# Small weeding robot for greenhouse beds

**Who and why**
- Vegetable growers weed young leafy crops by hand, on their knees.
- We are a specialist maker. Dealers set each machine to the customer's beds and repair it with common hand tools.

**Product**
- A small electric robot that finds the crop rows itself, drives along them and weeds mechanically between them.
- 100 a year.

**Crop and soil**
- Four rows, 200 mm apart, worked in one pass, including both outer sides.
- Plants up to 180 mm tall pass unharmed. Rigid parts stay 20 mm from the stems, and soil tools 50 mm.
- Each gap's tools shift at least 25 mm sideways.
- Working depth 8 to 20 mm, changed by hand in the bed. The setting must not slip.
- Tools follow a bed tilted 2.5° against the machine. For turning they lift 60 mm clear.
- The tool mount lifts 15 kg of further tools.
- Mean ground pressure below 10 kPa.

**Driving**
- 0.5 m/s, and two hours on a charge. Charged without opening it.
- Passes a 1.2 m doorway. No longer than 1.5 m with tools raised. At most 80 kg.
- Can be pushed by hand when stopped.
- The operator can see how close it runs to the outer rows.

**Safety and environment**
- Stops on touching a person or post ahead, before any hard part does.
- Emergency stops to ISO 13850, within reach from front and rear.
- Damp soil, overhead watering, strong sun.
- The main cover opens without tools.

**Our means**
- We machine, cut, form, weld and assemble. Regular suppliers cast, mould, print, coat, harden and make springs, rubber parts and electronics.

# The design

## What the rows leave free

With the robot centred, the rows stand at 100 and 300 mm either side. Running gear has to stand in the gaps, and those centred at ±200 mm keep the machine narrow. Everything that joins the two sides must pass above 180 mm.

The cases that size the machine are:

- **Working:** 35 tines at about 3.5 N of draft each make 123 N. Rolling at 0.15 × 71 kg × 9.81 adds 104 N, so about 230 N in all.
- **Lifting:** the rake, 15 kg of extra tools and the down-pressure spring together.
- **Contact:** a full stop from top speed.

| Choice | Taken | Alternative, and why it loses |
|---|---|---|
| Running gear | Two tracks, 90 wide, 596 between idlers: 86 kg gives 7.9 kPa | Four 90 mm tyres with 80 mm contact: 29 kPa |
| Drive height | Sprocket axis 268 up, triangular track | Axis at idler height, 76 up: the drive housing would stand in the inner row |
| Tool suspension | One swinging rake | Parallelogram: even depth, but more arms and pivots; the depth band allows the swing |
| Lift position | In a notch beside the battery | Behind a full-width hull: about 115 mm longer, with the tools further behind the tracks |
| Depth lock | Nose in a notch | Friction clamp: a hand-tight M8 (2 N m, about 1,250 N) holds some 190 N a face; 760 N is needed |

## Tracks between leaves

Folded guards keep leaves out of the tracks. Their lips make each unit 146 mm wide, which leaves 27 mm to the stems. Two 6 mm plates, 94 mm apart, are joined by the wheel axles and an upper tie, so they bend as a box. The front idler slides 43 mm to slacken and tighten the track. Its screw is reached through the guards.

The sprocket has 18 teeth at 25 mm, so its pitch radius is 71.6 mm. The 3,000 rpm motor with 40:1 gearing gives 75 rpm, or 0.56 m/s. Rated torque of 20 N m a side pulls 559 N in all, against the 230 N needed.

Track load stays off the gearbox. At 40 N m peak, plus 300 N of set tension, the sprocket carries about 0.86 kN, 53 mm outside the outer bearing. That bearing takes 0.86 × 95/42 = 1.9 kN, which a 6005 carries (static rating about 6.5 kN). A V-ring throws soil off ahead of the shaft seal.

## A rake that floats and rolls

The rake hangs on a 12 mm shaft. The hitch rolls 3° each way on a 20 mm pin, which moves the outer heads 21 mm up or down.

Crank and depth lever have fingers under the rake's cross rod. They can lift the rake but never hold it down, so it rides over clods. A curved spring and the rake's weight (about 10 kg) press it down: 108 N × 0.207 m + 98 N × 0.2 m = 42 N m. At 0.34 m below the pivot, that holds 3.5 N of draft on each of 35 tines. Real draft must be measured.

Raised, the spring asks 42 N m, the rake 18 and the extra tools 27. On a 113 mm crank arm that is 770 N, and the self-locking actuator gives 1,000 N.

The weak piece is the hitch beam. Rake and extra tools turn it about the pivot with 98 N × 0.2 m + 147 N × 0.206 m = 50 N m, which is about 60 N m about its own web. At the roll stop's slot only 50 mm of web remains. In 6 mm sheet that would give 60,000/(0.28 × 50 × 36) = 119 MPa of shear, and bending comes on top; S235 yields in shear at about 136 MPa. The beam is therefore 8 mm thick: 60,000/(0.27 × 50 × 64) = 69 MPa, for about 0.3 kg more. Only the tip of its horn is milled to 6 mm, as the balance spring's hook is just 9 mm wide inside.

## Five heads, seven tines each

Five tines sit on each head plate and two lead on a hanger. Centred, the wires stay 55 mm from the stems. Inner heads shift 30 mm each way, outer ones 60. Plates and leading tines slide 8 mm for height, 4 for depth and 4 for wear; a longer slide would cost lift.

In the deepest notch the leading tips run 10 mm deep and the trailing ones nearly 16. The next notch lifts them all to the surface, so the lever is coarse. Depths in between need a spanner. With plates and leading tines set 4 mm lower, the deepest notch gives 14 to 20 mm; from there a hand-turned stop screw on the lever's finger, with a lock, must fill the step to the next notch. Its reach in the bed is to be tried.

## Dry hull, clear sight, short stop

The battery fills the hull's narrow rear; motors and electronics fill the front. A boom carries the camera 563 mm up, looking 40° down. A wire beside each outer row shows the operator the distance.

One bumper leads the hull and one leads each track. They and both stop buttons act through two relay channels, without software. If relays and brakes take 40 ms and the tracks grip at 6 m/s², the stop takes 22 + 26 = 48 mm of the bumpers' 70 mm.

The leads of the boom and the lift sensor enter through one split grommet and end in one M23 plug. The actuator and bumper cables have glands of their own, and the actuator's has slack for the roll.

## How 100 robots a year are made

| Pieces | Material | Process, and what it asks |
|---|---|---|
| Hull, guards, track plates | 5052-H32 | Laser and brake; open folds, welded hull corners |
| Chassis, hitch, rake | S235 | Laser, brake, weld; pivots drilled or reamed after welding; tip of the hitch's horn milled |
| Boom, handlebar | S235 tube | Bent; notched to fit |
| Drive and pivot shafts | C45 | Turned, ground; drive seal track hardened |
| Bearing housings | 6061-T6 | Turned; both bearings and seal in one set-up |
| Wheel axles, sleeves | 11SMnPb30 | Turned from bar |
| Idlers, rollers | Acetal | Turned; run bare between the lugs |
| Head plates | 304 | Laser and brake; no coat for the tines to rub off |
| Tines | 301 spring wire | Bent, stress relieved |
| Lid | ASA | Vacuum formed; 3° draft |
| Camera and radio housings | PA12 | Powder printed; no tools |

Tracks, gearmotors, actuator, battery, bearings, springs, switches and all electronics but the control board are bought.

## Building it and getting back in

Chassis and hull come first, then the bearing cartridges, inner track plates and gearmotors. Electronics and battery follow, then wheels, tracks and guards. Hitch, rake, actuator and heads go on next, and the boom and lid last.

Ten hand screws free the lid, which slides out sideways under the boom. Two bolts, the M23 plug, the grommet and the lift sensor's lead free the boom. With its clamp and leads off, the battery can then be lifted out.

## Check against the brief

| Target | Verdict |
|---|---|
| Four rows, one pass; 25 mm shift | Met: five heads; 30 mm |
| Finds and follows the rows | To be tested: camera and computer are fitted, but their steering error isn't known |
| Plants 180 mm tall | Met: 200 mm, or 192 with the treads sunk in, under the left feeler's grip, the lowest rigid piece over a row |
| Stem to rigid parts 20, to tools 50 | Missed in part: 27 and 55 mm when centred and level, but a 2.5° roll swings the tine tips 285 × sin 2.5° = 12 mm sideways, to 43 mm from the stems; the tine rows must become 8 mm narrower on each side, and more by the steering error, which the guards limit to 7 mm at most; only the thin feeler wires come nearer, to about 11 mm |
| Depth 8 to 20 mm | Met by geometry on firm soil: 10 to 16 mm with plates highest, the rest by moving plates and leading tines; 8 mm takes the next notch and the whole 8 mm slide, which leaves nothing for wear until the depth screw is there; sinking treads add up to 8 mm, which the depth screw must take back; hold in soil to be tested |
| Depth set by hand, no slip | Missed in part: the notch cannot slip, but only one notch lies in the band at a given plate height; other depths need a spanner |
| Tilt 2.5° | Met: 3° |
| Lift 60 mm | Missed by 1 mm at worst: with plates lowest and the hitch fully rolled, the outermost leading tine, 491 mm from the middle, clears 93 − 491 × sin 3° = 67 mm, but 59 once the 8 mm treads have sunk in, so the crank must lift half a degree further; level, it is 93 mm, and 100 with plates highest; a slide of 34 mm would leave only 35 mm at worst, but the 8 mm taken leave only 4 mm beyond the depth setting to make up for wear |
| 15 kg of tools | To be tested: the actuator suffices, and the hitch web bears 69 MPa of shear against about 136, with bending on top; the two together, at the slot's corners, must be worked out first |
| 10 kPa | Met: 7.9 kPa mean, with tools |
| 0.5 m/s | Met: 0.56 m/s |
| Two hours | To be tested: 768 Wh at about 240 W gives 3 h |
| Charging closed | Met: outside socket |
| Doorway, length | Met: 1.04 m with outer heads fully out; 1.32 m raised |
| 80 kg | Met on estimate: 62 kg budget, but the pieces add up to about 71; to be weighed |
| Pushed by hand | To be tested: a lever frees the brakes, but the push also turns the gearmotors, and the force that this takes has to be worked out; with a dead battery the lid must come off |
| Sight of outer rows | To be tested in leaf: a wire runs 12 mm inside each outer row |
| Stop on contact ahead | Missed in part: a post more than 258 mm from the middle passes the bumpers and meets a hard part first, mostly an outer head; ahead of hull and tracks, to be tested; the hull's bumper must span all 1.04 m, above the leaves and as far forward as the tracks' bumpers; its brace and the camera's view have to be worked out anew |
| ISO 13850 | To be assessed; one button on the hull's front, one on the boom ahead of the handlebar, whose reach from behind is to be tried |
| Water, soil, sun | To be tested |
| Cover without tools | Met: ten hand screws |
| Repair with common hand tools | To be tried: spanners and hex keys part the bolted units, but the drive bearings need a puller |

The wider bumper, the narrower tine rows, the depth screw and the extra lift aren't in the model below yet; I still have to work them out, and all four hold up its release.

design.py (build123d, millimetres) builds the pieces and their assembly, and ends with product, the parts list, where each made piece names the folder of its shop programs. Its other words: bodies: what moves as one, the first standing still; joins: how the copies of a body hold; joints: a tree, each at 0 in the pose drawn; stops: copies that meet at the end of a range; loops: pins that close a linkage; couples: gears, screws, belts and cables; followers: pushed along until they touch; springs: their two ends; cables: drawn only; order: each copy with the way it comes from, and how far; show: about six seconds of the product at work; digs: goes into the ground; yearly: how many are made in a year; spec: the ratings, loads, sizes and flows of such a product; drives: what moves each axis; tools: tool points with their payload. Part 1 of 5:

FILE: design.py
"""Small tracked weeding robot with a five-head tine rake. x is to the right, y forward, z up."""

import math

from build123d import *


ROW = 200
CLEAR = {3: 3.4, 4: 4.5, 5: 5.5, 6: 6.6, 8: 9, 10: 11}  # clearance holes, ISO 273 medium
PITCH = {3: 0.5, 4: 0.7, 5: 0.8, 6: 1, 8: 1.25, 10: 1.5, 12: 1.5, 16: 1.5, 20: 1, 23: 1}
CORE, TAP_RUNOUT = {3: 2.5, 4: 3.3, 5: 4.2, 6: 5, 8: 6.8, 10: 8.5}, 2  # tap drills, and the pitches that they go past a blind thread
CLINCH = {3: (4.2, 6.3, 1.5), 4: (5.4, 7.9, 2), 5: (6.4, 8.7, 2), 6: (8.7, 11, 4)}  # self-clinching nuts: hole, body, height
BONDED, BONDED_T = {3: (3.6, 5, 7.5), 4: (4.5, 5.4, 7), 5: (5.7, 6.8, 9), 6: (6.7, 8.25, 11)}, 1  # seals under the screws in the hull's skin: lip, ring inside and outside
POINT = 0.3  # a 118 degree drill's point, over its diameter
WELD_NUT, WELD_COLLAR = (14, 6.5), (10.5, 0.9)  # DIN 929 M8: flats and height; its centring collar, and so its hole
LEAD_IN = 0.5
SIDES = (1, -1)  # right, left

# Hull; its origin is on the centre line, at the lower edge of the rear wall
HULL_Y, HULL_Z = 345, 265
HULL_HALF, HULL_L, HULL_H = 141, 555, 235
HULL_T, HULL_R = 3, 4
HULL_IN = HULL_HALF - HULL_T
NOOK_X, STEP_Y = 15, 250  # the notch in which the lift stands
SUMP, SUMP_FROM, SUMP_TO = 53, 280, 340  # the floor drops round the gearboxes
HULL_BOLTS = [(x, y) for x in (-42, -8) for y in (95, 230)]
GROMMET_AT, GROMMET_HOLE = (-34, 175), 30
PORT_AT = (GROMMET_AT[0], 137)  # a screw shuts the hole through which the hull is leak tested
GROMMET_WAYS = {"sensor": (3.5, -3.5, 3), "run": (-3.5, -3.5, 3), "radio": (-3.5, 3.5, 3), "camera": (3, 3, 4), "stop": (-8.5, 0, 3)}  # across, up, cable
HARNESS_AT, HARNESS_HOLE, HARNESS_TAB_W, HARNESS_PLUG = (GROMMET_AT[0], 32, 90), 20.3, 34, 44  # the outside leads end in one M23 plug, which passes the grommet's hole
SOCKET_AT, SOCKET_HOLE, SOCKET_SQUARE = (108, 117), 29, 29.4  # charging socket, MS3102 shell 20
SOCKET_FLANGE, SOCKET_FLANGE_T = 38.1, 3
GLANDS_BY_THREAD, GLAND_PLAY = {12: (15, 16.5, 21), 16: (20, 21, 25)}, 0.3  # flats, cap, length
GLAND_AT, BUMPER_GLAND_AT, BREATHER_AT = (55, 148), (60, 53.5), (0, 188)  # M16, M16 and M12
STOP_AT, ISOLATOR_AT, BUTTON_HOLE = (-80, 188), (80, 188), 22.3  # IEC 60947-5-1 panel holes
FUSE_AT, CONTACTOR_AT, CONVERTER_AT, CHARGE_FUSE_AT = (305, 160), (400, 150), (400, 150), (305, 70)  # on the side walls
FUSE, CONTACTOR, CONVERTER = (26, 58, 28), (44, 54, 38), (56, 62, 22)
WALL_UNIT_SCREWS = (-18, 18)  # one above the other
TAB_W, TAB_END, SHORT_TAB = 24, 8, 12
LID_KNOBS = [(-48, 47), (112, 445), (-112, 445)]
RIM_IN = HULL_T + SHORT_TAB
RIM_SCREWS = [((-120, RIM_IN), 90), ((NOOK_X - RIM_IN, 30), 180), ((RIM_IN - HULL_HALF, 335), 0), ((34, STEP_Y + RIM_IN), 90), ((HULL_HALF - RIM_IN, 275), 180),
              ((100, HULL_L - RIM_IN), 270), ((-100, HULL_L - RIM_IN), 270)]  # low thumb screws in the lid, and the way that their tabs point; none stands over the battery
LID_T, LID_GAP, LID_SKIRT, LID_DRAFT, LID_CORNER, LID_EDGE = 2.5, 3, 14, 3, 6, 3
LID_THINNING = 0.15  # of the skirt, as it is drawn down
LID_PADS = [((-95, 56), (52, 62), 12), ((-63, 180), (106, 130), 6), ((0, 402), (160, 246), 6)]  # middle, size, height
GASKET_T, GASKET_W, GASKET_GAP = 8, 10, 5.6  # soft closed-cell foam, ASTM D1056 2A1: free, wide and fitted
LID_Z = HULL_H + GASKET_GAP
LID_HOLE, LID_WASHER, LID_WASHER_GAP = 12, (20, 8, 1.5), 1.3  # the lid floats 2 each way under its washers, and so grows freely in the sun
LID_COLLAR, LID_COLLAR_L, LID_STUD = (8, 5.1, 1.5), GASKET_GAP + LID_T + LID_WASHER_GAP, 20  # shank, bore, flange's thickness; it seats on the tab and sets both squeezes

# Bumpers: one ahead of the hull and as high over the crop, in the hull's coordinates, and a low one ahead of each track; each leads by more than the robot needs to stop
BUMPER, BUMPER_Y, BUMPER_Z, BUMPER_SCREWS = (250, 53, 100), 645, -SUMP / 2, (-95, 95)
BRACE_HALF, BRACE_END, BRACE_TOP, BRACE_WINDOW = 70, 108, 38, (76, 56, 10)
BUMPER_STUDS = [(x, z) for x in (-52, 52) for z in (10, 28)]
TOE_L, TOE_U, TOE_V, TOE_SCREWS, TOE_BOLTS, TOE_BRACKET = 116, 760, 77, (-35, 35), (700, 726), (72, 30)  # between a track's guards; its bracket's reach and height

# Battery bay, in the hull's coordinates
BATTERY, BATTERY_X, BATTERY_Y = (135, 240, 180), -63, 195
BATTERY_HANDLE, HANDLES_AT = (12, 120, 30), (-45, 45)
BAY_T, BAY_WALL, BAY_HOLE, BAY_END, BAY_LIP, BAY_PLAY = 2, 30, 16, 140, 40, 2
PAD_T, PAD_W, PAD_SQUEEZE, PADS_AT = 10, 25, 3, (-70, 70)
BATTERY_Z = HULL_T + BAY_T + PAD_T - PAD_SQUEEZE
POLES = [(44, 100), (-44, 100)]  # plus, minus
CLAMP_W, CLAMP_SCREWS = 30, (-133, 133)

# Board tray; its origin is in the middle of the face that carries the units
TRAY_Y, TRAY_Z, TRAY_W, TRAY_H = HULL_L - 2 * HULL_T, 62, 266, 196
TRAY_SCREWS, TRAY_WINDOW = [(x, y) for x in (124, -124) for y in (-86, 74)], 28
DRIVER, DRIVER_AT = (80, 66, 30), [(76, -58), (-76, -58)]
BLOCK, BLOCK_AT = (36, 60, 28), (0, -52)
COMPUTER, COMPUTER_AT = (90, 76, 36), (72, 46)
BOARD, BOARD_AT, BOARD_HOLE, BOARD_HOLES, BOARD_LIFT = (130, 100, 1.6), (-64, 45), 3.2, (120, 90), 7
PLUGS = {  # the control board's sockets
    "harness": (-38, 41), "stop": (-14, 41), "bumper": (1, 41), "charger": (15, 41), "coil": (29, 41), "lift": (46, 41),
    "left driver": (-44, -42), "right driver": (-28, -42), "computer": (-13, -42), "left brake": (4, -42), "right brake": (18, -42), "supply": (44, -42),
}
EAR, EAR_T = 14, 2  # the mounting ears of the bought units

# Chassis, boom and handlebar; the origin is on top of the channel, on the boom's axis
BOOM_Y = 318
CHANNEL_T, CHANNEL_R, CHANNEL_HALF, CHANNEL_DEEP, CHANNEL_REAR, CHANNEL_L = 4, 4, 60, 55, 17, 319
CHANNEL_HOLE, CHANNEL_HOLES = 28, (55, 100, 145, 190, 275)  # in its flanges
SPIGOT_D, SPIGOT_WALL, SPIGOT_L = 25.4, 3, 90  # unbolted and unplugged, the boom lifts off for the battery
BOOM_BOLTS, BOOM_BOLT_HOLES = (20, 68), (9, 8.5)  # the lower one is a fit bolt in a reamed hole, and keeps the camera's aim
BOOM_FOOT = 3  # the foot stands clear of the channel, so that the boom can sink until the fit bolt finds its hole
SHELF_Z, SHELF_L, SPIGOT_DOWN = -46, 42, 50
BOOM_D, BOOM_WALL, BOOM_R, BOOM_H, BOOM_REACH = 30, 2, 75, 304, 572
BOOM_HOLE, BOOM_HOLE_AT = 9, 112  # the camera's cable leaves here
BACK_T, BACK_HALF, BACK_UP = 8, 66, 57
CROSS_AXLE_D, CROSS_AXLE_TAP = 20, 28
HANDLE_D, HANDLE_WALL, HANDLE_L, HANDLE_Y, HANDLE_COPE = 28, 2, 480, 162, 8
HANDLE_Z = BOOM_H + BOOM_D / 2 + HANDLE_D / 2 - HANDLE_COPE
GRIP_D, GRIP_L, GRIP_END, GRIP_FIT = 37, 140, 5, 0.97  # grips are moulded under size
BRACKET_T = 3
SWITCH_X, SWITCH_Y, SWITCH, SWITCH_SCREWS, SWITCH_SCREW_Z = -62, 130, (44, 32, 40), (-9, 9), -22
SWITCH_SEAT, SWITCH_Z = 15, HANDLE_Z - HANDLE_D / 2
GUSSET = (30, 12, 28)  # the bracket runs back along the boom: long, and wide at its tip and its root
RELEASE, RELEASE_AT, RELEASE_SEAT = (66, 76, 30), (-81, 218), 9  # the switch that frees the brakes, ahead of the handlebar; the bracket's margin round its screws
RELEASE_LEVER_AT, RELEASE_STEM, RELEASE_GRIP = (7, -28), (6, 15), (12, 36)  # diameter and length of each
TOP_STOP, TOP_STOP_AT, TOP_STOP_HEAD = (44, 48, 44), (-40, 322), 26  # a second stop, struck from above
STAND_Y, STAND_W, STAND_TOP, STAND_L = 182, 34, 362, 48
RADIO, RADIO_Y, RADIO_WALL, RADIO_SEAM, RADIO_CORNER = (82, 62, 42), 205, 2.5, 22, 6
RADIO_SCREWS, RADIO_LID_SCREWS, RADIO_LEAD = [(0, -6), (0, 16)], [(-33, 22), (33, -22)], (-27, 4)
RADIO_CATCH, RADIO_PANEL = (3, 2.5, 14), (56, 42, 1)
AERIAL_Z, AERIAL_HOLE, AERIAL_L = 14, 6.5, 80
SMA_D, SMA_PITCH, SMA_L, SMA_FLATS, SMA_NUT, SMA_WASHER = 6.35, 25.4 / 36, 11.4, 8, 2, (10, 6.4, 0.6)  # RP-SMA bulkhead jack, 1/4-36 UNS
SMA_TAIL, SMA_MATED, PIGTAIL_AT, PIGTAIL_PLUG = (3, 8), 5, (-10, -8), (3, 2.5)  # its crimp; the aerial's thread; the U.FL on the module
RADIO_GROMMET, RADIO_MODULE_T = (9, 3, 1.5, 12, 1.5), 8  # hole, bore, panel, flange, its thickness
TAPPING_D, TAPPING_PILOT, BOSS_D = 2.9, 2.3, 8
FOAM_T, FOAM_GAP, COLLAR_D = 2, 1.4, 5  # the small housings' gaskets; collars round the screws set the gap

# Camera; its origin is in the middle of the cover, z is the line of sight and y is up
CAMERA_Y, CAMERA_Z, CAMERA_TILT = 945, 563, 40
CAMERA_D, CAMERA_L, CAMERA_WALL, CAMERA_PCD = 80, 56, 3, 66
CAMERA_FOOT, CAMERA_FOOT_W, CAMERA_FOOT_T, CAMERA_TONGUE, CAMERA_SCREWS = 47, 38, 5, 21, [(-13, -12), (13, -12)]
VISOR_W, VISOR_L, VISOR_T, VISOR_R = 86, 58, 3, 65
WINDOW_D, WINDOW_T, LENS_HOLE = 36, 2, 28
MODULE, MODULE_HOLES, MODULE_Z = 38, 30, 30
CAMERA_GLAND = -14

# Track unit; u runs forward from the rear idler, v up from the soil
REAR_Y = 280
TRACK_W, CARCASS, TREAD_H, TREAD_W, TREAD_SHORT = 90, 6, 8, (11, 7), 72
LINK, LINKS, TEETH = 25, 70, 18
LUG_H, LUG_W, LUG_ROW, LUG_ACROSS = 10, (14, 6), 31, 14  # a lug's width at its root and tip
LUG_LEAD = 2  # the chamfer across its tip
TRACK_INSIDE = TREAD_H + CARCASS
SPROCKET_R = TEETH * LINK / (2 * math.pi) - CARCASS / 2
IDLER_D, ROLLER_D, WHEEL_W = 124, 70, 46
IDLER_V, ROLLER_V = TRACK_INSIDE + IDLER_D / 2, TRACK_INSIDE + ROLLER_D / 2
FRONT_U, ROLLERS_U = 596, (130, 255, 380)
DRIVE, CROSS_AXLE = (465, 268), (272, 232)
TIE_D, TIE_BORE, TIE_BOLT = 22, 10.5, 130  # carries the cross axle on to the outer frame
IDLER_HOLES = (6, 26, 38)  # count, diameter, radius
WHEEL_BEARING, WHEEL_SEAT, WHEEL_BORE = (12, 32, 10), 11, 27  # 6201
WHEEL_SEAT_D = WHEEL_BEARING[1] - 0.1  # acetal grips by its stretch, and the sleeves shut the bearings in
FRAME_T, FRAME_SPAN, FRAME_LOW, FRAME_RAIL, FRAME_TOP_R = 6, 94, 32, 134, 48
AXLE_COLLAR, AXLE_SPIGOT, AXLE_SPIGOT_L, AXLE_TAP = 16, 10, 5.5, 16
AXLE_SEAT = WHEEL_BEARING[0] - 0.03  # the inner rings stand still: they slide on, and are clamped
SLEEVE_BORE, SLIDE_FLANGE = 12.2, (20, 2.5)  # the front axle's sleeves have a flange, which bridges the frame's slot
SLEEVE_L = FRAME_SPAN / 2 - WHEEL_SEAT - WHEEL_BEARING[2]
SLACK, TAUT = 27, 16  # travel of the front idler
BAR_U, BAR_W = 432, 16
SPANNER_AT, SPANNER_WINDOW, SOCKET_SLOT = (406, 88), (34, 60, 8), 22  # a track is tensioned with its guards on
FORK_T, FORK_BACK, FORK_HALF, FORK_H, FORK_SHOULDER, FORK_TIP = 5, 111, 44, 30, 23, 7
GUARD_T, GUARD_R, GUARD_GAP, GUARD_LOW, GUARD_TOP = 2, 2, 7, 38, 152
GUARD_REAR, GUARD_SHOULDER, GUARD_NOSE, GUARD_LIP, GUARD_LAP = -92, 640, 780, 13, 14
GUARD_BOLTS, LAP_BOLTS = [(30, 120), (340, 120), (510, 120)], (82, 132)
GUARD_X = FRAME_SPAN / 2 + FRAME_T + GUARD_GAP
SPACER_D, SPACER_BORE = 14, 8.5
CHEEK_D, CHEEK_T = 144, 3
WHISKER_AT, WHISKER_D, WHISKER_BACK = (60, -12), 2.5, 48
WHISKER_L, WHISKER_LONG, WHISKER_RISE = 280, 470, 4
POST_D, POST_L, POST_WIRE, POST_TAP = 12, 42, 32, 14
WHISKER_GRIP, WHISKER_SEAT = (11, 26, 8), 2.6  # diameter, length, distance from the post; the bore
PILLAR_L = 35

# Drive; z runs outward from the gearbox's face
HOUSING_D, HOUSING_L, NOSE_D, NOSE_L, DRIVE_PCD = 98, 42, 58, 31.5, 76
NITRILE_T, NITRILE_GAP, RING_T = 1, 0.8, 3  # a flat gasket, free and fitted
O_RING, O_GROOVE = (88, 2), (87.4, 92.8, 1.5)  # the housing is bolted metal to metal, and its ring lies in a groove: inside, outside, depth
DOWEL_D, DOWEL_AT, DOWELS, DOWEL_IN = 6, DRIVE_PCD / 2, (24, 16), 9  # over the axis; one clocks wall, ring, cheek and frame, the other the gearbox
HOUSING_SCREWS, HOUSING_TAP = (-DRIVE_PCD / 2, DRIVE_PCD / 2), 10  # before and behind the axis; they hold the housing until the drive is bolted up
GEARBOX_X = HULL_IN - HOUSING_L
DRIVE_BEARING, BEARINGS_AT, END_PLAY = (25, 47, 12), (3, 45), 0.3  # 6005
DRIVE_SEAT, DRIVE_JOURNAL = DRIVE_BEARING[1] + 0.02, DRIVE_BEARING[0] + 0.007  # H7 and k5: the outer rings slide in
SEAL, SEAL_AT, NOSE_BORE = (25, 40, 7), 58, 27
V_RING, V_RING_SEAT = (33, 4.7, 6), 38  # VA-25: outside, body, fitted width; it flings the soil off ahead of the seal, in a recess of the nose
SHAFT_END, SHAFT_COLLAR, SHAFT_IN, SHAFT_TAP = 20, 30, 44, 16
HUB_L, HUB_D, HUB_STEP, STAR_T, STAR_TIP = 58, 42, 36, 6, 68.4
GUIDE_RING = (134, 108, 2)  # one inside each star; they run between the lug rows with the wheels' play
CAP_D, CAP_T = 32, 6
HUB_AT = ROW - HUB_L / 2 - GEARBOX_X
SHAFT_OUT, SHAFT_PLAY = HUB_AT + HUB_L - 1, 0.04
KEY, KEY_SEAT, KEY_RISE = (6, 32), 3.5, 2.8  # DIN 6885 A 6 x 6 x 32
KEYWAY, KEYWAY_RUN = KEY[0] - 0.03, KEY[1] - KEY[0] + 0.2  # P9
KEYS_AT = (-22, HUB_AT + HUB_L / 2)
POCKET_PLAY = 1.3  # at each flank of a lug, and under its tip
STAR_HOLES = (8, 20)  # count, diameter; a key reaches the drive bolts through them
GEARBOX, GEARBOX_L, MOTOR_D, MOTOR_TOP, OUTPUT_D, GEARBOX_TAP = 90, 68, 64, 200, 30, 16

# Hitch and lift; the origin is on the lift pivot, p runs forward and q up
PIVOT_Y, PIVOT_Z, PIVOT_D = 250, 334, 12
LIFT, DIG, ROLL = 25, 3, 3  # the rake stands with its tips on the soil, and DIG of its LIFT lies below that
LIFT_STOP = LIFT - DIG + 1
BUSH, ROLL_BUSH = (12, 14, 9, 20, 1), (20, 23, 16.5, 30, 1.5)  # bore, outside, length, flange, its thickness
BUSH_PLAY, PIVOT_HOLE = 0.05, 12.2
BEAM_T, BEAM_R, BEAM_P, BEAM_HALF = 8, 8, 24, 139.4
BEAM_TOP, BEAM_EDGE, BEAM_LOW, BEAM_BELLY, EAR_R = -12, -45, -84, 62, 15
HORN_X, HORN_W, HORN_Q, HORN_T = 26, 16, 98, 6  # its tip is thinner than the beam, for the balance spring's hook
ROLL_Q, ROLL_HUB_D, ROLL_HUB_FROM, ROLL_HUB_L = -49, 32, -6, 44
ROLL_STOP_X, ROLL_STOP_D, ROLL_STOP_L, ROLL_TAP = 50, 16, 30, 22
ROLL_SLOT_W, ROLL_SLOT_R = 19, 6  # only its flat ends meet the pin
BACK_P = BOOM_Y - CHANNEL_REAR - BACK_T - PIVOT_Y
ANCHOR_AT, ANCHOR_LEAN, ANCHOR_L, ANCHOR_W, ANCHOR_T = (-35, -47), 130, 128, 26, 3
ANCHOR_BOLTS, ANCHOR_EYES, EYE_D = (0, 26), [(106, -7), (126, 0)], 5
POST_T, SPRING_POST_T, POST_X, POST_TOP, POST_FOOT = 3, 5, (80, 125), 174, -40
POST_BACK = 1.5  # the lever post's foot clears the beam's bend
POST_REAR, POST_FRONT, POST_NOSE, NOSE_Q, NOSE_X = -16, 110, 206, (91, 135), 32
POST_EARS = (6, 16, 25)  # the lever post's top reaches under both ends of the gate, which is welded on there: depth at the tips, at the rear root and at the front root
SPUR = (24, 88, 14, 34)  # stops the cross rod: from, to, depth at tip and root
POST_WINDOW = [(-34, 108), (20, 42), (60, 32), (150, 105), (130, 148), (-34, 148)]
SPRING_X, SPRING_R, SPRING_D, SPRING_WIRE, SPRING_COILS = 105, 207, 26, 2.5, 32
SEAT_ANGLE, SEAT_FROM, SEAT_TO, SEAT_X, SEAT_HOLE = 62, 145, 228, 124, 18
GUIDE_D, GUIDE_WALL, GUIDE_FROM, GUIDE_TO = 16, 1.5, 4, 68
GUIDE_PLUG, FLAG, FLAG_GAP = (12.7, 5, 3), (46, 24, 2), 3  # spigot, its length, head; the flag passes the sensor's left face: long, wide, thick
GATE_X, GATE_P, GATE_SLOT, GATE_NOTCH = (77, 147), (-25, 155), (115.5, 136, -14, 140), (94, 12)
NOTCHES, NOTCH_D, CLAMP_NOSE, LEVER_BACK = range(0, LIFT, 3), 10.6, (10.4, 2.8), -1  # the clamp sleeve's nose locks the lever in a notch; the slot's rear end
TICK, TICKS_X, TICKS = 0.3, 137.5, {degrees: 4 if degrees % 2 else 8 for degrees in NOTCHES}  # the lever's scale: groove, place, lengths
SENSOR, SENSOR_P, SENSOR_SCREWS = (20, 32, 42), 36, (-8, 8)
LEVER_T, LEVER_W, LEVER_BEND, LEVER_LEAN, LEVER_TOP, LEVER_R = 8, 20, 258, 14, 76, 8
LEVER_X = POST_X[1] - LEVER_T
LEVER_CLAMP, LEVER_HUB_D, CLAMP_SLEEVE = 115, 20, (14, 8.2, 30)
LEVER_GRIP = (14, 26, 50, 4)  # thick, wide, long, closed end
FINGER_L, FINGER_H = 92, 16
CRANK_R, CRANK_T, CRANK_HUB_D, CRANK_HUB_X, CRANK_BOSS = 115.5, 4, 22, (36, 78.5), (-48, 64)
CRANK_PIN, CRANK_LOW = [(-CRANK_R * math.sin(math.radians(back)), CRANK_R * math.cos(math.radians(back))) for back in (LIFT / 2 - DIG, LIFT / 2)]
ACTUATOR_X, ACTUATOR_IN, STROKE, FORK_GAP, PIN_D, PIN_L = 55, 155, 50, 21, 6, 30
ACTUATOR_EYE = (CRANK_LOW[0] + ACTUATOR_IN + STROKE, CRANK_LOW[1])
ROD_OUT = math.dist(ACTUATOR_EYE, CRANK_PIN) - ACTUATOR_IN
LUG_R = 11
TUBE_D, TUBE_WALL = 16, 1.5
TUBE_L = CRANK_HUB_X[0] - BUSH[4] + BEAM_HALF - BEAM_T - 0.8

# Rake frame, in the hitch's coordinates
ARM_X, ARM_T, ARM_H = 141, 8, 28
PIVOT_HALF, PIVOT_TAP = ARM_X + ARM_T + 0.3, 18
ROD_P, ROD_D = -78, 16
BAR_L, BAR_T, BAR_R = 960, 4, 4
BAR_REAR, BAR_FRONT, BAR_Q, BAR_UP, BAR_DOWN = -227, -185, 21, 21, 18
SLOT_P = (BAR_REAR + BAR_FRONT) / 2
HEADS = [(k * ROW, 30 * max(abs(k), 1)) for k in range(-2, 3)]  # place, travel each way

# Head; its origin is level with the toolbar's web, on the front face of the head plate
HEAD_P = -PIVOT_Y
PLATE_T, PLATE_HALF, PLATE_FLANGE, PLATE_LOW, PLATE_SHOULDER = 2, 57, 13, -127, 30
CROWN, CROWN_HALF, CROWN_FOOT = 47, 16, 40
DEPTH, SIGHT_X, SIGHT_SLOT = 8, 30, (-34, 16, 3.5)  # the plate slides down by DEPTH
PLATE_BOLTS, LIP_HALF, LIP_L, LIP_NOTCH = (2, -17), 49, 12, 4
TINES_X, TINE_BOLT_Z = [k * 19 for k in range(-2, 3)], -85
TINE_D, TINE_HOOK, TINE_TAIL, TINE_SHANK, TINE_KNEE, TINE_ANGLE, TINE_TIP = 3.5, 6, 10, 222, 12, 58, 68
SADDLE_T, SADDLE_HALF, SADDLE_H, SADDLE_BACK_HALF, SADDLE_LOW = 5, 40, 22, 30, -32
HANGER_T, HANGER_HALF, HANGER_SLIT, HANGER_REAR, HANGER_LOW, HANGER_KNEE = 4, 20, 4, 31, -129, -62
FRONT_TINES = [(43, 78), (-31, 108)]  # x of the tine, y of the leg's front face


# ---------------------------------------------------------------- helpers

UP = (Align.CENTER, Align.CENTER, Align.MIN)
DOWN = (Align.CENTER, Align.CENTER, Align.MAX)
X, Y, Z = Vector(1, 0, 0), Vector(0, 1, 0), Vector(0, 0, 1)


def polar(radius, degrees, about=(0, 0)):
    return about[0] + radius * math.cos(math.radians(degrees)), about[1] + radius * math.sin(math.radians(degrees))


def at(x, y, z, way=Z, across=None):
    """A place whose z points along way, and whose x along across."""
    return Plane((x, y, z), x_dir=across or (Y if abs(Vector(way).X) > 0.5 else X), z_dir=way).location


def folded(t, r, *corners):
    """Section of a sheet t thick, bent to the inside radius r. It lies left of the line through the corners."""
    near = [Vector(c) for c in corners]
    ways = [(b - a).normalized() for a, b in zip(near, near[1:])]
    lefts = [Z.cross(w) for w in ways]
    mitres = [lefts[0], *((a + b) / (1 + a.dot(b)) for a, b in zip(lefts, lefts[1:])), lefts[-1]]
    far = [p + m * t for p, m in zip(near, mitres)]
    outside = [a.cross(b).Z > 0 for a, b in zip(ways, ways[1:])]
    with BuildSketch() as section:
        with BuildLine():
            FilletPolyline(*near, radius=[r + t * k for k in outside])
            FilletPolyline(*far, radius=[r + t * (not k) for k in outside])
            Line(near[0], far[0])
            Line(near[-1], far[-1])
        make_face()
    return section.sketch


def outline(radius, *corners):
    """A polygon with round corners; a corner's third number is a radius of its own."""
    with BuildSketch() as shape:
        with BuildLine():
            FilletPolyline(*(c[:2] for c in corners), radius=[c[2] if len(c) > 2 else radius for c in corners], close=True)
        make_face()
    return shape.sketch


def band(*circles):
    """The line that runs tight round circles (u, v, radius), listed anticlockwise."""
    runs = []
    for (u0, v0, r0), (u1, v1, r1) in zip(circles, circles[1:] + circles[:1]):
        way = math.degrees(math.atan2(v1 - v0, u1 - u0) - math.acos((r0 - r1) / math.hypot(u1 - u0, v1 - v0)))
        runs.append((Vector(polar(r0, way, (u0, v0))), Vector(polar(r1, way, (u1, v1)))))
    with BuildLine() as line:
        for (a, b), (c, _) in zip(runs, runs[1:] + runs[:1]):
            Line(a, b)
            TangentArc(b, c, tangent=b - a)
    return line.wire()


def wrapped(*circles):
    return Face(band(*circles))


def stepped(*steps):
    """Half section of a turned piece, from its (diameter, from, to) lengths; drawn on Plane.XZ."""
    rim = [(d / 2, z) for d, a, b in steps for z in (a, b)]
    return outline(0, (0, steps[0][1]), *rim, (0, steps[-1][2]))


def rims(part, *circles):
    """The round edges (diameter, z) of a turned piece."""
    return [e for e in part.edges().filter_by(GeomType.CIRCLE) if any(abs(2 * e.radius - d) < 1e-3 and abs(e.arc_center.Z - z) < 1e-3 for d, z in circles)]


def tapped_hole(d, depth):
    """A blind thread with the tap drill's run-out under it; the mouth is at the origin."""
    floor = depth + TAP_RUNOUT * PITCH[d]
    with BuildPart() as hole:
        with BuildSketch(Plane.XZ):
            add(outline(0, (0, 0), (d / 2, 0), (d / 2, -depth), (CORE[d] / 2, -depth), (CORE[d] / 2, -floor), (0, -floor - POINT * CORE[d])))
        revolve(axis=Axis.Z)
    return hole.part


def flipped(z=0):
    return at(0, 0, z, -Z)


def bolt_circle(pcd):
    return [polar(pcd / 2, 45 + 90 * k) for k in range(4)]


def square(side):
    return bolt_circle(side * math.sqrt(2))


def make_sleeve(outside, bore, length):
    with BuildPart() as sleeve:
        Cylinder(outside / 2, length, align=UP)
        Hole(bore / 2)
    return sleeve.part


# ---------------------------------------------------------------- hull

HULL = Pos(0, HULL_Y, HULL_Z)
HULL_DRIVE = (REAR_Y + DRIVE[0] - HULL_Y, DRIVE[1] - HULL_Z)
KEEL = [(HULL_T, 0), (SUMP_FROM, 0), (SUMP_TO, -SUMP), (HULL_L - HULL_T, -SUMP)]
CLAMP_Z = HULL_T + BAY_WALL


def hull_plan(grow, convex, concave):
    """The hull's L, grown all round."""
    half, rear, front = HULL_HALF + grow, -grow, HULL_L + grow
    return outline(convex, (-half, rear), (NOOK_X + grow, rear), (NOOK_X + grow, STEP_Y - grow, concave), (half, STEP_Y - grow), (half, front), (-half, front))


def under_keel():
    return outline(0, (-1, 0), *KEEL[1:3], (HULL_L + 1, -SUMP), (HULL_L + 1, -2 * SUMP), (-1, -2 * SUMP))


def side_wall_holes(*units):
    """What both side walls have: the drive's seat, and the screws of the units that hang there."""
    with BuildSketch() as holes:
        with Locations(HULL_DRIVE):
            Circle(NOSE_D / 2 + 0.15)
            with Locations(*bolt_circle(DRIVE_PCD)):
                Circle(CLEAR[8] / 2)
            with Locations(*[(y, 0) for y in HOUSING_SCREWS]):
                Circle(CLEAR[4] / 2)
            with Locations((0, DOWEL_AT)):
                Circle(DOWEL_D / 2 + 0.2)
        with Locations(*[(y, z + k) for y, z in units for k in WALL_UNIT_SCREWS]):
            Circle(CLEAR[4] / 2)
    return holes.sketch


def make_hull_shell():
    """Rear, left and front wall."""
    with BuildPart() as shell:
        with BuildSketch(Plane.XY.offset(-SUMP)):
            add(folded(HULL_T, HULL_R, (HULL_HALF, HULL_L), (-HULL_HALF, HULL_L), (-HULL_HALF, 0), (NOOK_X, 0)))
        extrude(amount=SUMP + HULL_H)
        with BuildSketch(Plane.YZ):
            add(under_keel())
        extrude(amount=HULL_HALF, both=True, mode=Mode.SUBTRACT)
        with BuildSketch(Plane.YZ.offset(-HULL_HALF)):
            add(side_wall_holes(CONVERTER_AT))
        extrude(amount=HULL_T, mode=Mode.SUBTRACT)
        with BuildSketch(Plane.XZ.offset(-HULL_T)):
            with Locations(GROMMET_AT):
                Circle(GROMMET_HOLE / 2)
            with Locations(PORT_AT):
                Circle(CLEAR[5] / 2)
        extrude(amount=HULL_T, mode=Mode.SUBTRACT)
        with BuildSketch(Plane.XZ.offset(-HULL_L)):
            with Locations(STOP_AT, ISOLATOR_AT):
                Circle(BUTTON_HOLE / 2)
            with Locations(*[(x, TRAY_Z + y) for x, y in TRAY_SCREWS]):
                Circle(CLEAR[5] / 2)
            with Locations(*BUMPER_STUDS):
                Circle(6 / 2)
            with Locations(BUMPER_GLAND_AT):
                Circle((16 + GLAND_PLAY) / 2)
            with Locations(BREATHER_AT):
                Circle((12 + GLAND_PLAY) / 2)
        extrude(amount=HULL_T, mode=Mode.SUBTRACT)
    return shell.part


def make_hull_side():
    """The right side with its step."""
    with BuildPart() as side:
        with BuildSketch(Plane.XY.offset(-SUMP)):
            add(folded(HULL_T, HULL_R, (NOOK_X, HULL_T), (NOOK_X, STEP_Y), (HULL_HALF, STEP_Y), (HULL_HALF, HULL_L - HULL_T)))
        extrude(amount=SUMP + HULL_H)
        with BuildSketch(Plane.YZ):
            add(under_keel())
        extrude(amount=HULL_HALF, mode=Mode.SUBTRACT)
        with BuildSketch(Plane.YZ.offset(HULL_IN)):
            add(side_wall_holes(FUSE_AT, CONTACTOR_AT, CHARGE_FUSE_AT))
        extrude(amount=HULL_T, mode=Mode.SUBTRACT)
        with BuildSketch(Plane.XZ.offset(-STEP_Y - HULL_T)):
            with Locations(SOCKET_AT):
                Circle(SOCKET_HOLE / 2)
                with Locations(*square(SOCKET_SQUARE)):
                    Circle(CLINCH[3][0] / 2)
            with Locations(GLAND_AT):
                Circle((16 + GLAND_PLAY) / 2)
        extrude(amount=HULL_T, mode=Mode.SUBTRACT)
    return side.part


def make_hull_floor():
    with BuildPart() as floor:
        with BuildSketch(Plane.YZ):
            add(folded(HULL_T, HULL_R, *KEEL))
        extrude(amount=HULL_IN, both=True)
        with BuildSketch():
            add(hull_plan(-HULL_T, HULL_R, HULL_R + HULL_T))
        extrude(amount=SUMP + 1, both=True, mode=Mode.INTERSECT)
        with Locations(*HULL_BOLTS):
            Hole(CLEAR[6] / 2)
    return floor.part


def wall_tab(reach, wide=TAB_W, end=TAB_END, hole=CLINCH[5][0]):
    """Stands in from the wall by reach to its hole."""
    with BuildPart() as tab:
        with BuildSketch():
            add(outline(0, (-reach, -wide / 2), (end, -wide / 2, 6), (end, wide / 2, 6), (-reach, wide / 2)))
            Circle(hole / 2, mode=Mode.SUBTRACT)
        extrude(amount=-HULL_T)
    return tab.part


REAR_TAB, SIDE_TAB = LID_KNOBS[0][1] - HULL_T, HULL_IN - LID_KNOBS[1][0]
TABS = [*zip(LID_KNOBS, (90, 180, 0)), *RIM_SCREWS]


def make_rear_tab():
    return wall_tab(REAR_TAB)


def make_side_tab():
    return wall_tab(SIDE_TAB)


def make_rim_tab():
    return wall_tab(SHORT_TAB)


def make_harness_tab():
    return wall_tab(HARNESS_AT[1] - HULL_T, HARNESS_TAB_W, HARNESS_TAB_W / 2, HARNESS_HOLE)


def lid_form(grow, skirt):
    """The shape over which the lid is drawn, grown by a wall; z = 0 is the lid's underside."""
    flare = (skirt + grow) * math.tan(math.radians(LID_DRAFT)) - LID_THINNING * grow
    with BuildPart() as form:
        with BuildSketch(Plane.XY.offset(-skirt)):
            add(hull_plan(LID_GAP + grow + flare, LID_CORNER + grow + flare, 2 * LID_CORNER - grow - flare))
        extrude(amount=skirt + grow, taper=LID_DRAFT)
        fillet(form.faces().sort_by(Axis.Z)[-1].edges(), LID_EDGE + grow)
        for middle, (wide, long), high in LID_PADS:
            with BuildSketch(Plane.XY.offset(grow)):
                with Locations(middle):
                    RectangleRounded(wide + grow, long + grow, 16 + grow / 2)
            extrude(amount=high, taper=30)
            fillet(form.edges(Select.LAST).group_by(Axis.Z)[-1], LID_EDGE + grow)
    return form.part


def make_lid():
    skirt = LID_SKIRT + LID_Z - HULL_H
    with BuildPart() as lid:
        add(lid_form(LID_T, skirt))
        add(lid_form(0, skirt + 1), mode=Mode.SUBTRACT)
        with Locations(*[spot for spot, _ in TABS]):
            Hole(LID_HOLE / 2)
    return lid.part


def make_lid_gasket():
    """A foam frame."""
    with BuildPart() as gasket:
        with BuildSketch():
            add(hull_plan(0, LID_EDGE, 2 * LID_CORNER + LID_GAP))
            add(hull_plan(-GASKET_W, LID_EDGE, GASKET_W + LID_EDGE), mode=Mode.SUBTRACT)
        extrude(amount=-GASKET_T)
    return gasket.part


def make_lid_collar():
    """Bonded on each of the lid's screws; z = 0 is under its flange."""
    shank, bore, flange = LID_COLLAR
    with BuildPart() as collar:
        with BuildSketch(Plane.XZ):
            add(stepped((shank, -LID_COLLAR_L, 0), (LID_WASHER[0], 0, flange)))
        revolve(axis=Axis.Z)
        Hole(bore / 2)
    return collar.part


def make_bumper_brace():
    """Reaches forward from the front wall to the bumper's rail, and no lower than the hull."""
    web, bend = HULL_L + HULL_T, 4 * HULL_T
    half = [(BRACE_END, BUMPER_Y), (BRACE_HALF, BUMPER_Y), (BRACE_HALF, web)]
    low, high = (BUMPER_Z - k * BUMPER[1] / 2 for k in SIDES)
    with BuildPart() as brace:
        with BuildSketch(Plane.XY.offset(low)):
            add(folded(HULL_T, HULL_R, *half, *[(-x, y) for x, y in half[::-1]]))
        extrude(amount=BRACE_TOP - low)
        with BuildSketch(Plane.YZ):
            add(outline(0, (HULL_L - 1, low), (BUMPER_Y + 1, low), (BUMPER_Y + 1, high), (BUMPER_Y - bend, high, 6), (HULL_L + bend, BRACE_TOP, 8), (HULL_L - 1, BRACE_TOP)))
        extrude(amount=BRACE_END, both=True, mode=Mode.INTERSECT)
        with BuildSketch(Plane.XZ.offset(-web)):
            with Locations((0, (low + BRACE_TOP) / 2)):
                RectangleRounded(*BRACE_WINDOW)
            with Locations(*BUMPER_STUDS):
                Circle(CLEAR[6] / 2)
        extrude(amount=HULL_T, mode=Mode.SUBTRACT)
        with Locations(*[at(x, BUMPER_Y, BUMPER_Z, Y) for x in BUMPER_SCREWS]):
            Hole(CLEAR[6] / 2, HULL_T + 1)
    return brace.part


def make_battery_tray():
    """Origin under the battery's middle. Its end flanges take the clamp, and its lips hold the battery sideways."""
    half, side = BATTERY[1] / 2 + BAY_T + 1, BATTERY[0] / 2 + BAY_T + BAY_PLAY
    end = [(half, 0), (half, BAY_WALL - BAY_T), (BAY_END, BAY_WALL - BAY_T)]
    with BuildPart() as tray:
        with BuildSketch(Plane.YZ):
            add(folded(BAY_T, BAY_T, *[(-y, z) for y, z in end[::-1]], *end))
        extrude(amount=BATTERY[0] / 2, both=True)
        with BuildSketch(Plane.XZ):
            add(folded(BAY_T, BAY_T, (-side, BAY_WALL), (-side, 0), (side, 0), (side, BAY_WALL)))
        extrude(amount=BAY_LIP / 2, both=True)
        with Locations(*[(x - BATTERY_X, y - BATTERY_Y) for x, y in HULL_BOLTS]):
            Hole(BAY_HOLE / 2)  # the hull's bolts seal on the floor itself
        with Locations(*[(0, y) for y in CLAMP_SCREWS]):
            Hole(CLINCH[5][0] / 2)
    return tray.part


def make_battery_pad():
    """Presses the battery up against its clamp."""
    with BuildPart() as pad:
        with BuildSketch():
            RectangleRounded(BATTERY[0], PAD_W, 5)
        extrude(amount=PAD_T)
    return pad.part


def make_battery_clamp():
    """Straddles the battery lengthwise; the origin is level with its feet."""
    half = BATTERY[1] / 2 + BAY_PLAY
    end = [(half, BATTERY_Z + BATTERY[2] - CLAMP_Z), (half, 0), (BAY_END, 0)]
    with BuildPart() as clamp:
        with BuildSketch(Plane.YZ):
            add(folded(BAY_T, BAY_T, *[(-y, z) for y, z in end[::-1]], *end))
        extrude(amount=CLAMP_W / 2, both=True)
        with Locations(*[(0, y) for y in CLAMP_SCREWS]):
            Hole(CLEAR[5] / 2)
    return clamp.part


def socket_flange(bore):
    with BuildSketch() as flange:
        RectangleRounded(SOCKET_FLANGE, SOCKET_FLANGE, 4)
        Circle(bore / 2, mode=Mode.SUBTRACT)
        with Locations(*square(SOCKET_SQUARE)):
            Circle(CLEAR[3] / 2, mode=Mode.SUBTRACT)
    return flange.sketch


def make_socket_gasket():
    with BuildPart() as gasket:
        with BuildSketch():
            add(socket_flange(SOCKET_HOLE))
        extrude(amount=NITRILE_T)
    return gasket.part


def ears(size, middle=(0, 0), upright=False):
    """The two fixing holes of a bought unit."""
    reach = size[upright] / 2 + EAR / 2
    return [polar(k * reach, 90 * upright, middle) for k in SIDES]


UNIT_STUDS = [*ears(DRIVER, DRIVER_AT[0]), *ears(DRIVER, DRIVER_AT[1]), *ears(BLOCK, BLOCK_AT, True), *ears(COMPUTER, COMPUTER_AT)]
BOARD_SCREWS = [(BOARD_AT[0] + i * BOARD_HOLES[0] / 2, BOARD_AT[1] + j * BOARD_HOLES[1] / 2) for i in SIDES for j in SIDES]


def make_board_tray():
    """Carries the electronics, and lies flat on the front wall, which takes their heat."""
    with BuildPart() as tray:
        with BuildSketch():
            RectangleRounded(TRAY_W, TRAY_H, 6)
        extrude(amount=-HULL_T)
        with Locations(*TRAY_SCREWS):
            Hole(CLINCH[5][0] / 2)
        with Locations(*UNIT_STUDS):
            Hole(4 / 2)
        with Locations(*BOARD_SCREWS):
            Hole(CLINCH[3][0] / 2)
        with Locations((BUMPER_GLAND_AT[0], BUMPER_GLAND_AT[1] - TRAY_Z)):
            Hole(TRAY_WINDOW / 2)
    return tray.part


def make_control_board():
    with BuildPart() as board:
        with BuildSketch():
            Rectangle(*BOARD[:2])
            with GridLocations(*BOARD_HOLES, 2, 2):
                Circle(BOARD_HOLE / 2, mode=Mode.SUBTRACT)
        extrude(amount=BOARD[2])
    return board.part


# ---------------------------------------------------------------- chassis, boom, radio and camera

CHASSIS = Pos(0, BOOM_Y, HULL_Z)
CHASSIS_AXLE = (REAR_Y + CROSS_AXLE[0] - BOOM_Y, CROSS_AXLE[1] - HULL_Z)
FRAME_X = ROW - FRAME_SPAN / 2 - FRAME_T  # inner face of an inner frame
SIGHT = Vector(0, *polar(1, -CAMERA_TILT))
CAMERA = at(0, CAMERA_Y, CAMERA_Z, SIGHT, -X)


def make_chassis_channel():
    """The backbone under the hull."""
    with BuildPart() as channel:
        with BuildSketch(Plane.XZ.offset(CHANNEL_REAR)):
            add(folded(CHANNEL_T, CHANNEL_R, (CHANNEL_HALF, -CHANNEL_DEEP), (CHANNEL_HALF, 0), (-CHANNEL_HALF, 0), (-CHANNEL_HALF, -CHANNEL_DEEP)))
        extrude(amount=-CHANNEL_L)
        with Locations(at(0, *CHASSIS_AXLE, X)):
            Hole(CROSS_AXLE_D / 2 + 0.15)
        with Locations(*[at(0, y, CHASSIS_AXLE[1] + 3, X) for y in CHANNEL_HOLES]):
            Hole(CHANNEL_HOLE / 2)
        with Locations(*[(x, y + HULL_Y - BOOM_Y) for x, y in HULL_BOLTS]):
            Hole(CLEAR[6] / 2)
        Hole(SPIGOT_D / 2 + 0.1)
    return channel.part


def make_spigot_shelf():
    """Holds the spigot's foot, low in the channel."""
    with BuildPart() as shelf:
        with BuildSketch():
            with Locations((0, SHELF_L / 2 - CHANNEL_REAR)):
                Rectangle(2 * (CHANNEL_HALF - CHANNEL_T), SHELF_L)
            Circle(SPIGOT_D / 2 + 0.1, mode=Mode.SUBTRACT)
        extrude(amount=CHANNEL_T)
    return shelf.part


def anchor_spot(along, across=0):
    """A point of the spring anchor, in the hitch's x and q."""
    return polar(across, ANCHOR_LEAN + 90, polar(along, ANCHOR_LEAN, ANCHOR_AT))


def make_chassis_plate():
    """Closes the channel's rear and carries the roll pin; x and y are the hitch's x and q."""
    top = HULL_Z - PIVOT_Z
    with BuildPart() as plate:
        with BuildSketch():
            add(outline(8, (-BACK_HALF, top - CHANNEL_DEEP - 4), (BACK_HALF, top - CHANNEL_DEEP - 4), (BACK_HALF, top + BACK_UP), (-BACK_HALF, top + BACK_UP)))
        extrude(amount=-BACK_T)
        with Locations((0, ROLL_Q)):
            Hole(ROLL_BUSH[0] / 2 + 0.1)
        with Locations((ROLL_STOP_X, ROLL_Q)):
            Hole(ROLL_STOP_D / 2 + 0.1)
        with Locations(*[anchor_spot(k) for k in ANCHOR_BOLTS]):
            Hole(6 / 2)  # tapped M6
    return plate.part


ROLL_COLLAR = BACK_P - ROLL_HUB_FROM - ROLL_HUB_L - ROLL_BUSH[4] - 0.1
ROLL_PIN_L = BACK_P - ROLL_HUB_FROM + ROLL_BUSH[4] + 0.2


def make_roll_pin():
    """z runs rearward from the chassis plate."""
    journal = ROLL_BUSH[0] - BUSH_PLAY
    with BuildPart() as pin:
        with BuildSketch(Plane.XZ):
            add(stepped((ROLL_BUSH[0], 1 - BACK_T, 0), (ROLL_BUSH[3], 0, ROLL_COLLAR), (journal, ROLL_COLLAR, ROLL_PIN_L)))
        revolve(axis=Axis.Z)
        chamfer(rims(pin, (ROLL_BUSH[0], 1 - BACK_T), (journal, ROLL_PIN_L)), LEAD_IN)
        with Locations((0, 0, ROLL_PIN_L)):
            add(tapped_hole(10, ROLL_TAP), mode=Mode.SUBTRACT)
    return pin.part


def make_roll_stop():
    return make_rod(ROLL_STOP_D, ROLL_STOP_L)


def make_tapped_shaft(d, half, thread, depth):
    """A plain shaft, tapped at both ends."""
    with BuildPart() as shaft:
        Cylinder(d / 2, 2 * half)
        chamfer(shaft.edges().filter_by(GeomType.CIRCLE), LEAD_IN)
        with Locations(Pos(0, 0, half), flipped(-half)):
            add(tapped_hole(thread, depth), mode=Mode.SUBTRACT)
    return shaft.part


def make_cross_axle():
    return make_tapped_shaft(CROSS_AXLE_D, FRAME_X, 10, CROSS_AXLE_TAP)


def make_boom_spigot():
    with BuildPart() as spigot:
        with Locations((0, 0, -SPIGOT_DOWN)):
            Cylinder(SPIGOT_D / 2, SPIGOT_L + SPIGOT_DOWN, align=UP)
        Hole(SPIGOT_D / 2 - SPIGOT_WALL)
        chamfer(rims(spigot, (SPIGOT_D, SPIGOT_L)), 1)
        for z, d in zip(BOOM_BOLTS, BOOM_BOLT_HOLES):
            with Locations(at(0, 0, z, X)):
                Hole(d / 2)
    return spigot.part


def make_boom():
    with BuildPart() as boom:
        with BuildLine(Plane.YZ) as path:
            FilletPolyline((0, BOOM_FOOT), (0, BOOM_H), (BOOM_REACH, BOOM_H), radius=BOOM_R)
        with BuildSketch(Plane.XY.offset(BOOM_FOOT)):
            Circle(BOOM_D / 2)
            Circle(BOOM_D / 2 - BOOM_WALL, mode=Mode.SUBTRACT)
        sweep(path=path.wire())
        with Locations((0, BOOM_HOLE_AT, BOOM_H + BOOM_D / 2)):
            Hole(BOOM_HOLE / 2, BOOM_D / 2)
        for z, d in zip(BOOM_BOLTS, BOOM_BOLT_HOLES):
            with Locations(at(0, 0, z, X)):
                Hole(d / 2)
    return boom.part


def make_handlebar():
    """Notched to sit on the boom, and welded all round the notch."""
    with BuildPart() as bar:
        Cylinder(HANDLE_D / 2, HANDLE_L)
        Hole(HANDLE_D / 2 - HANDLE_WALL)
        with Locations(at(0, BOOM_H - HANDLE_Z, 0, X)):
            Hole(BOOM_D / 2)
    return bar.part


def make_switch_bracket():
    """Lies under the handlebar and against the boom; the origin is on its outer corner."""
    reach, ahead = -SWITCH_X - math.sqrt((BOOM_D / 2) ** 2 - (SWITCH_Z - BRACKET_T - BOOM_H) ** 2), HANDLE_Y - SWITCH_Y + HANDLE_D / 2
    rear, flat, (long, tip, root) = -SWITCH[1] / 2 - 2, 2 * BRACKET_T, GUSSET
    screws = [(RELEASE_AT[0] - SWITCH_X, RELEASE_AT[1] - SWITCH_Y + k) for k in WALL_UNIT_SCREWS]
    (x, near), (_, far) = screws
    with BuildPart() as bracket:
        with BuildSketch(Plane.XZ.offset(-rear)):
            add(folded(BRACKET_T, BRACKET_T, (reach, 0), (0, 0), (0, -SWITCH[2] + 6)))
        extrude(amount=rear - ahead)
        with BuildSketch():  # gusset, and the release switch's seat
            add(outline(0, (reach - root, rear), (reach - tip, rear - long, 4), (reach, rear - long), (reach, rear)))
            add(outline(RELEASE_SEAT - 1, (flat, ahead, 0), (reach - tip, ahead, 0), (x + RELEASE_SEAT, far + RELEASE_SEAT), (x - RELEASE_SEAT, far + RELEASE_SEAT),
                        (x - RELEASE_SEAT, near - RELEASE_SEAT), (flat, near - RELEASE_SEAT, 3)))
            with Locations(*screws):
                Circle(CLEAR[4] / 2, mode=Mode.SUBTRACT)
        extrude(amount=-BRACKET_T)
        with Locations(*[at(0, y, SWITCH_SCREW_Z, X) for y in SWITCH_SCREWS]):
            Hole(CLINCH[4][0] / 2, BRACKET_T + 1)
    return bracket.part

def make_stop_shelf():
    """Stands out from the boom's side; the origin is under the top stop."""
    reach, half, end = -TOP_STOP_AT[0] - BOOM_D / 2, TOP_STOP[1] / 2 + 2, TOP_STOP[0] / 2
    with BuildPart() as shelf:
        with BuildSketch():
            add(outline(0, (-end, -half, 5), (reach, -half), (reach, half), (-end, half, 5)))
            with Locations(*[(0, k) for k in WALL_UNIT_SCREWS]):
                Circle(CLEAR[4] / 2, mode=Mode.SUBTRACT)
        extrude(amount=-BRACKET_T)
    return shelf.part


def make_radio_stand():
    """Straddles the boom; the origin is on the boom's axis."""
    top = STAND_TOP - BOOM_H
    with BuildPart() as stand:
        with BuildSketch(Plane.YZ):
            add(folded(BRACKET_T, BRACKET_T, (STAND_L, top), (0, top), (0, BOOM_D / 4)))
        extrude(amount=STAND_W / 2, both=True)
        with Locations(at(0, 0, 0, Y)):
            Hole(BOOM_D / 2)
        with Locations(*[(x, RADIO_Y - STAND_Y + y, top) for x, y in RADIO_SCREWS]):
            Hole(CLINCH[4][0] / 2, BRACKET_T + 1)
    return stand.part


def radio_room():
    """The plan of the box's inside, between its two screw bosses."""
    with BuildSketch() as room:
        RectangleRounded(RADIO[0] - 2 * RADIO_WALL, RADIO[1] - 2 * RADIO_WALL, RADIO_CORNER - RADIO_WALL)
        with Locations(*RADIO_LID_SCREWS):
            RectangleRounded(BOSS_D + 5, BOSS_D + 7, 3, mode=Mode.SUBTRACT)
    return room.sketch


def make_radio_box():
    with BuildPart() as box:
        with BuildSketch():
            RectangleRounded(*RADIO[:2], RADIO_CORNER)
        extrude(amount=RADIO_SEAM)
        with Locations((0, -(RADIO[1] + RADIO_CATCH[1]) / 2, RADIO_SEAM)):  # rib
            Box(*RADIO_CATCH, align=DOWN)
        with BuildSketch(Plane.XY.offset(RADIO_WALL)):
            add(radio_room())
        extrude(amount=RADIO_SEAM, mode=Mode.SUBTRACT)
        with Locations(*[(x, y, RADIO_SEAM + FOAM_GAP) for x, y in RADIO_LID_SCREWS]):
            Cylinder(COLLAR_D / 2, FOAM_GAP, align=DOWN)
            Hole(TAPPING_PILOT / 2, 10)
        with Locations(*RADIO_SCREWS):
            Hole(CLEAR[4] / 2)
        with Locations(Pos(*RADIO_LEAD) * flipped()):
            CounterBoreHole(RADIO_GROMMET[0] / 2, RADIO_GROMMET[3] / 2 + 1, RADIO_WALL - RADIO_GROMMET[2])
        with Locations(at(-RADIO[0] / 2, 0, AERIAL_Z, X)):
            Hole(AERIAL_HOLE / 2, RADIO_WALL + 1)
    return box.part


def make_radio_lid():
    """z = 0 is the seam."""
    high = RADIO[2] - RADIO_SEAM - 1
    with BuildPart() as lid:
        with BuildSketch():
            RectangleRounded(*RADIO[:2], RADIO_CORNER)
        extrude(amount=high)
        chamfer(lid.faces().sort_by(Axis.Z)[-1].edges(), 4)
        with BuildSketch(Plane.XY.offset(high)):  # a sunk panel with a stud in its middle
            RectangleRounded(*RADIO_PANEL[:2], RADIO_CORNER)
            Circle(COLLAR_D / 2, mode=Mode.SUBTRACT)
        extrude(amount=-RADIO_PANEL[2], mode=Mode.SUBTRACT)
        with BuildSketch():
            add(radio_room())
        extrude(amount=high - 5, mode=Mode.SUBTRACT)
        with Locations(*[(x, y, high) for x, y in RADIO_LID_SCREWS]):
            CounterBoreHole(CLEAR[3] / 2, 3.2, high - 3)
    return lid.part


def make_radio_gasket():
    with BuildPart() as gasket:
        with BuildSketch():
            RectangleRounded(*RADIO[:2], RADIO_CORNER)
            add(radio_room(), mode=Mode.SUBTRACT)
            with Locations(*RADIO_LID_SCREWS):
                Circle(COLLAR_D / 2 + 0.2, mode=Mode.SUBTRACT)
        extrude(amount=-FOAM_T)
    return gasket.part


def make_camera_bracket():
    """Closes the boom's end; the origin is on the boom's axis."""
    end = (CHASSIS * Pos(0, BOOM_REACH, BOOM_H)).inverse() * CAMERA
    toe = (end * Pos(0, -CAMERA_FOOT, CAMERA_L - 12)).position
    knee = toe - SIGHT * ((toe.Y - BRACKET_T) / SIGHT.Y)
    with BuildPart() as bracket:
        with BuildSketch(Plane.YZ):
            add(folded(BRACKET_T, BRACKET_T, (toe.Y, toe.Z), (knee.Y, knee.Z), (BRACKET_T, CAMERA_FOOT_W / 2)))
        extrude(amount=CAMERA_FOOT_W / 2, both=True)
        fillet(bracket.edges().filter_by(Axis.Y).group_by(Axis.Z)[-1], CAMERA_FOOT_W / 2 - 1)
        with Locations(at(0, 0, 0, Y)):
            Hole(BOOM_HOLE / 2, BRACKET_T + 1)
        with Locations(*[end * at(x, -CAMERA_FOOT, z, Y) for x, z in CAMERA_SCREWS]):
            Hole(CLINCH[4][0] / 2, BRACKET_T + 1)
    return bracket.part


def camera_room():
    """The section of the housing's inside, between its four screw bosses."""
    with BuildSketch() as room:
        Circle(CAMERA_D / 2 - CAMERA_WALL)
        with Locations(*bolt_circle(CAMERA_PCD)):
            Circle(BOSS_D / 2 + 1, mode=Mode.SUBTRACT)
    return room.sketch


def camera_visor():
    """An arch; it reaches along -y."""
    with BuildPart() as visor:
        with BuildSketch(Plane.XZ):
            with Locations((0, VISOR_T - VISOR_R)):
                Circle(VISOR_R)
                Circle(VISOR_R - VISOR_T, mode=Mode.SUBTRACT)
        extrude(amount=VISOR_L)
        with BuildSketch():
            add(outline(12, (-VISOR_W / 4, 0, 0), (-VISOR_W / 2, -VISOR_L / 4), (-VISOR_W / 2, -VISOR_L), (VISOR_W / 2, -VISOR_L), (VISOR_W / 2, -VISOR_L / 4), (VISOR_W / 4, 0, 0)))
        extrude(amount=VISOR_R / 2, both=True, mode=Mode.INTERSECT)
    return visor.part
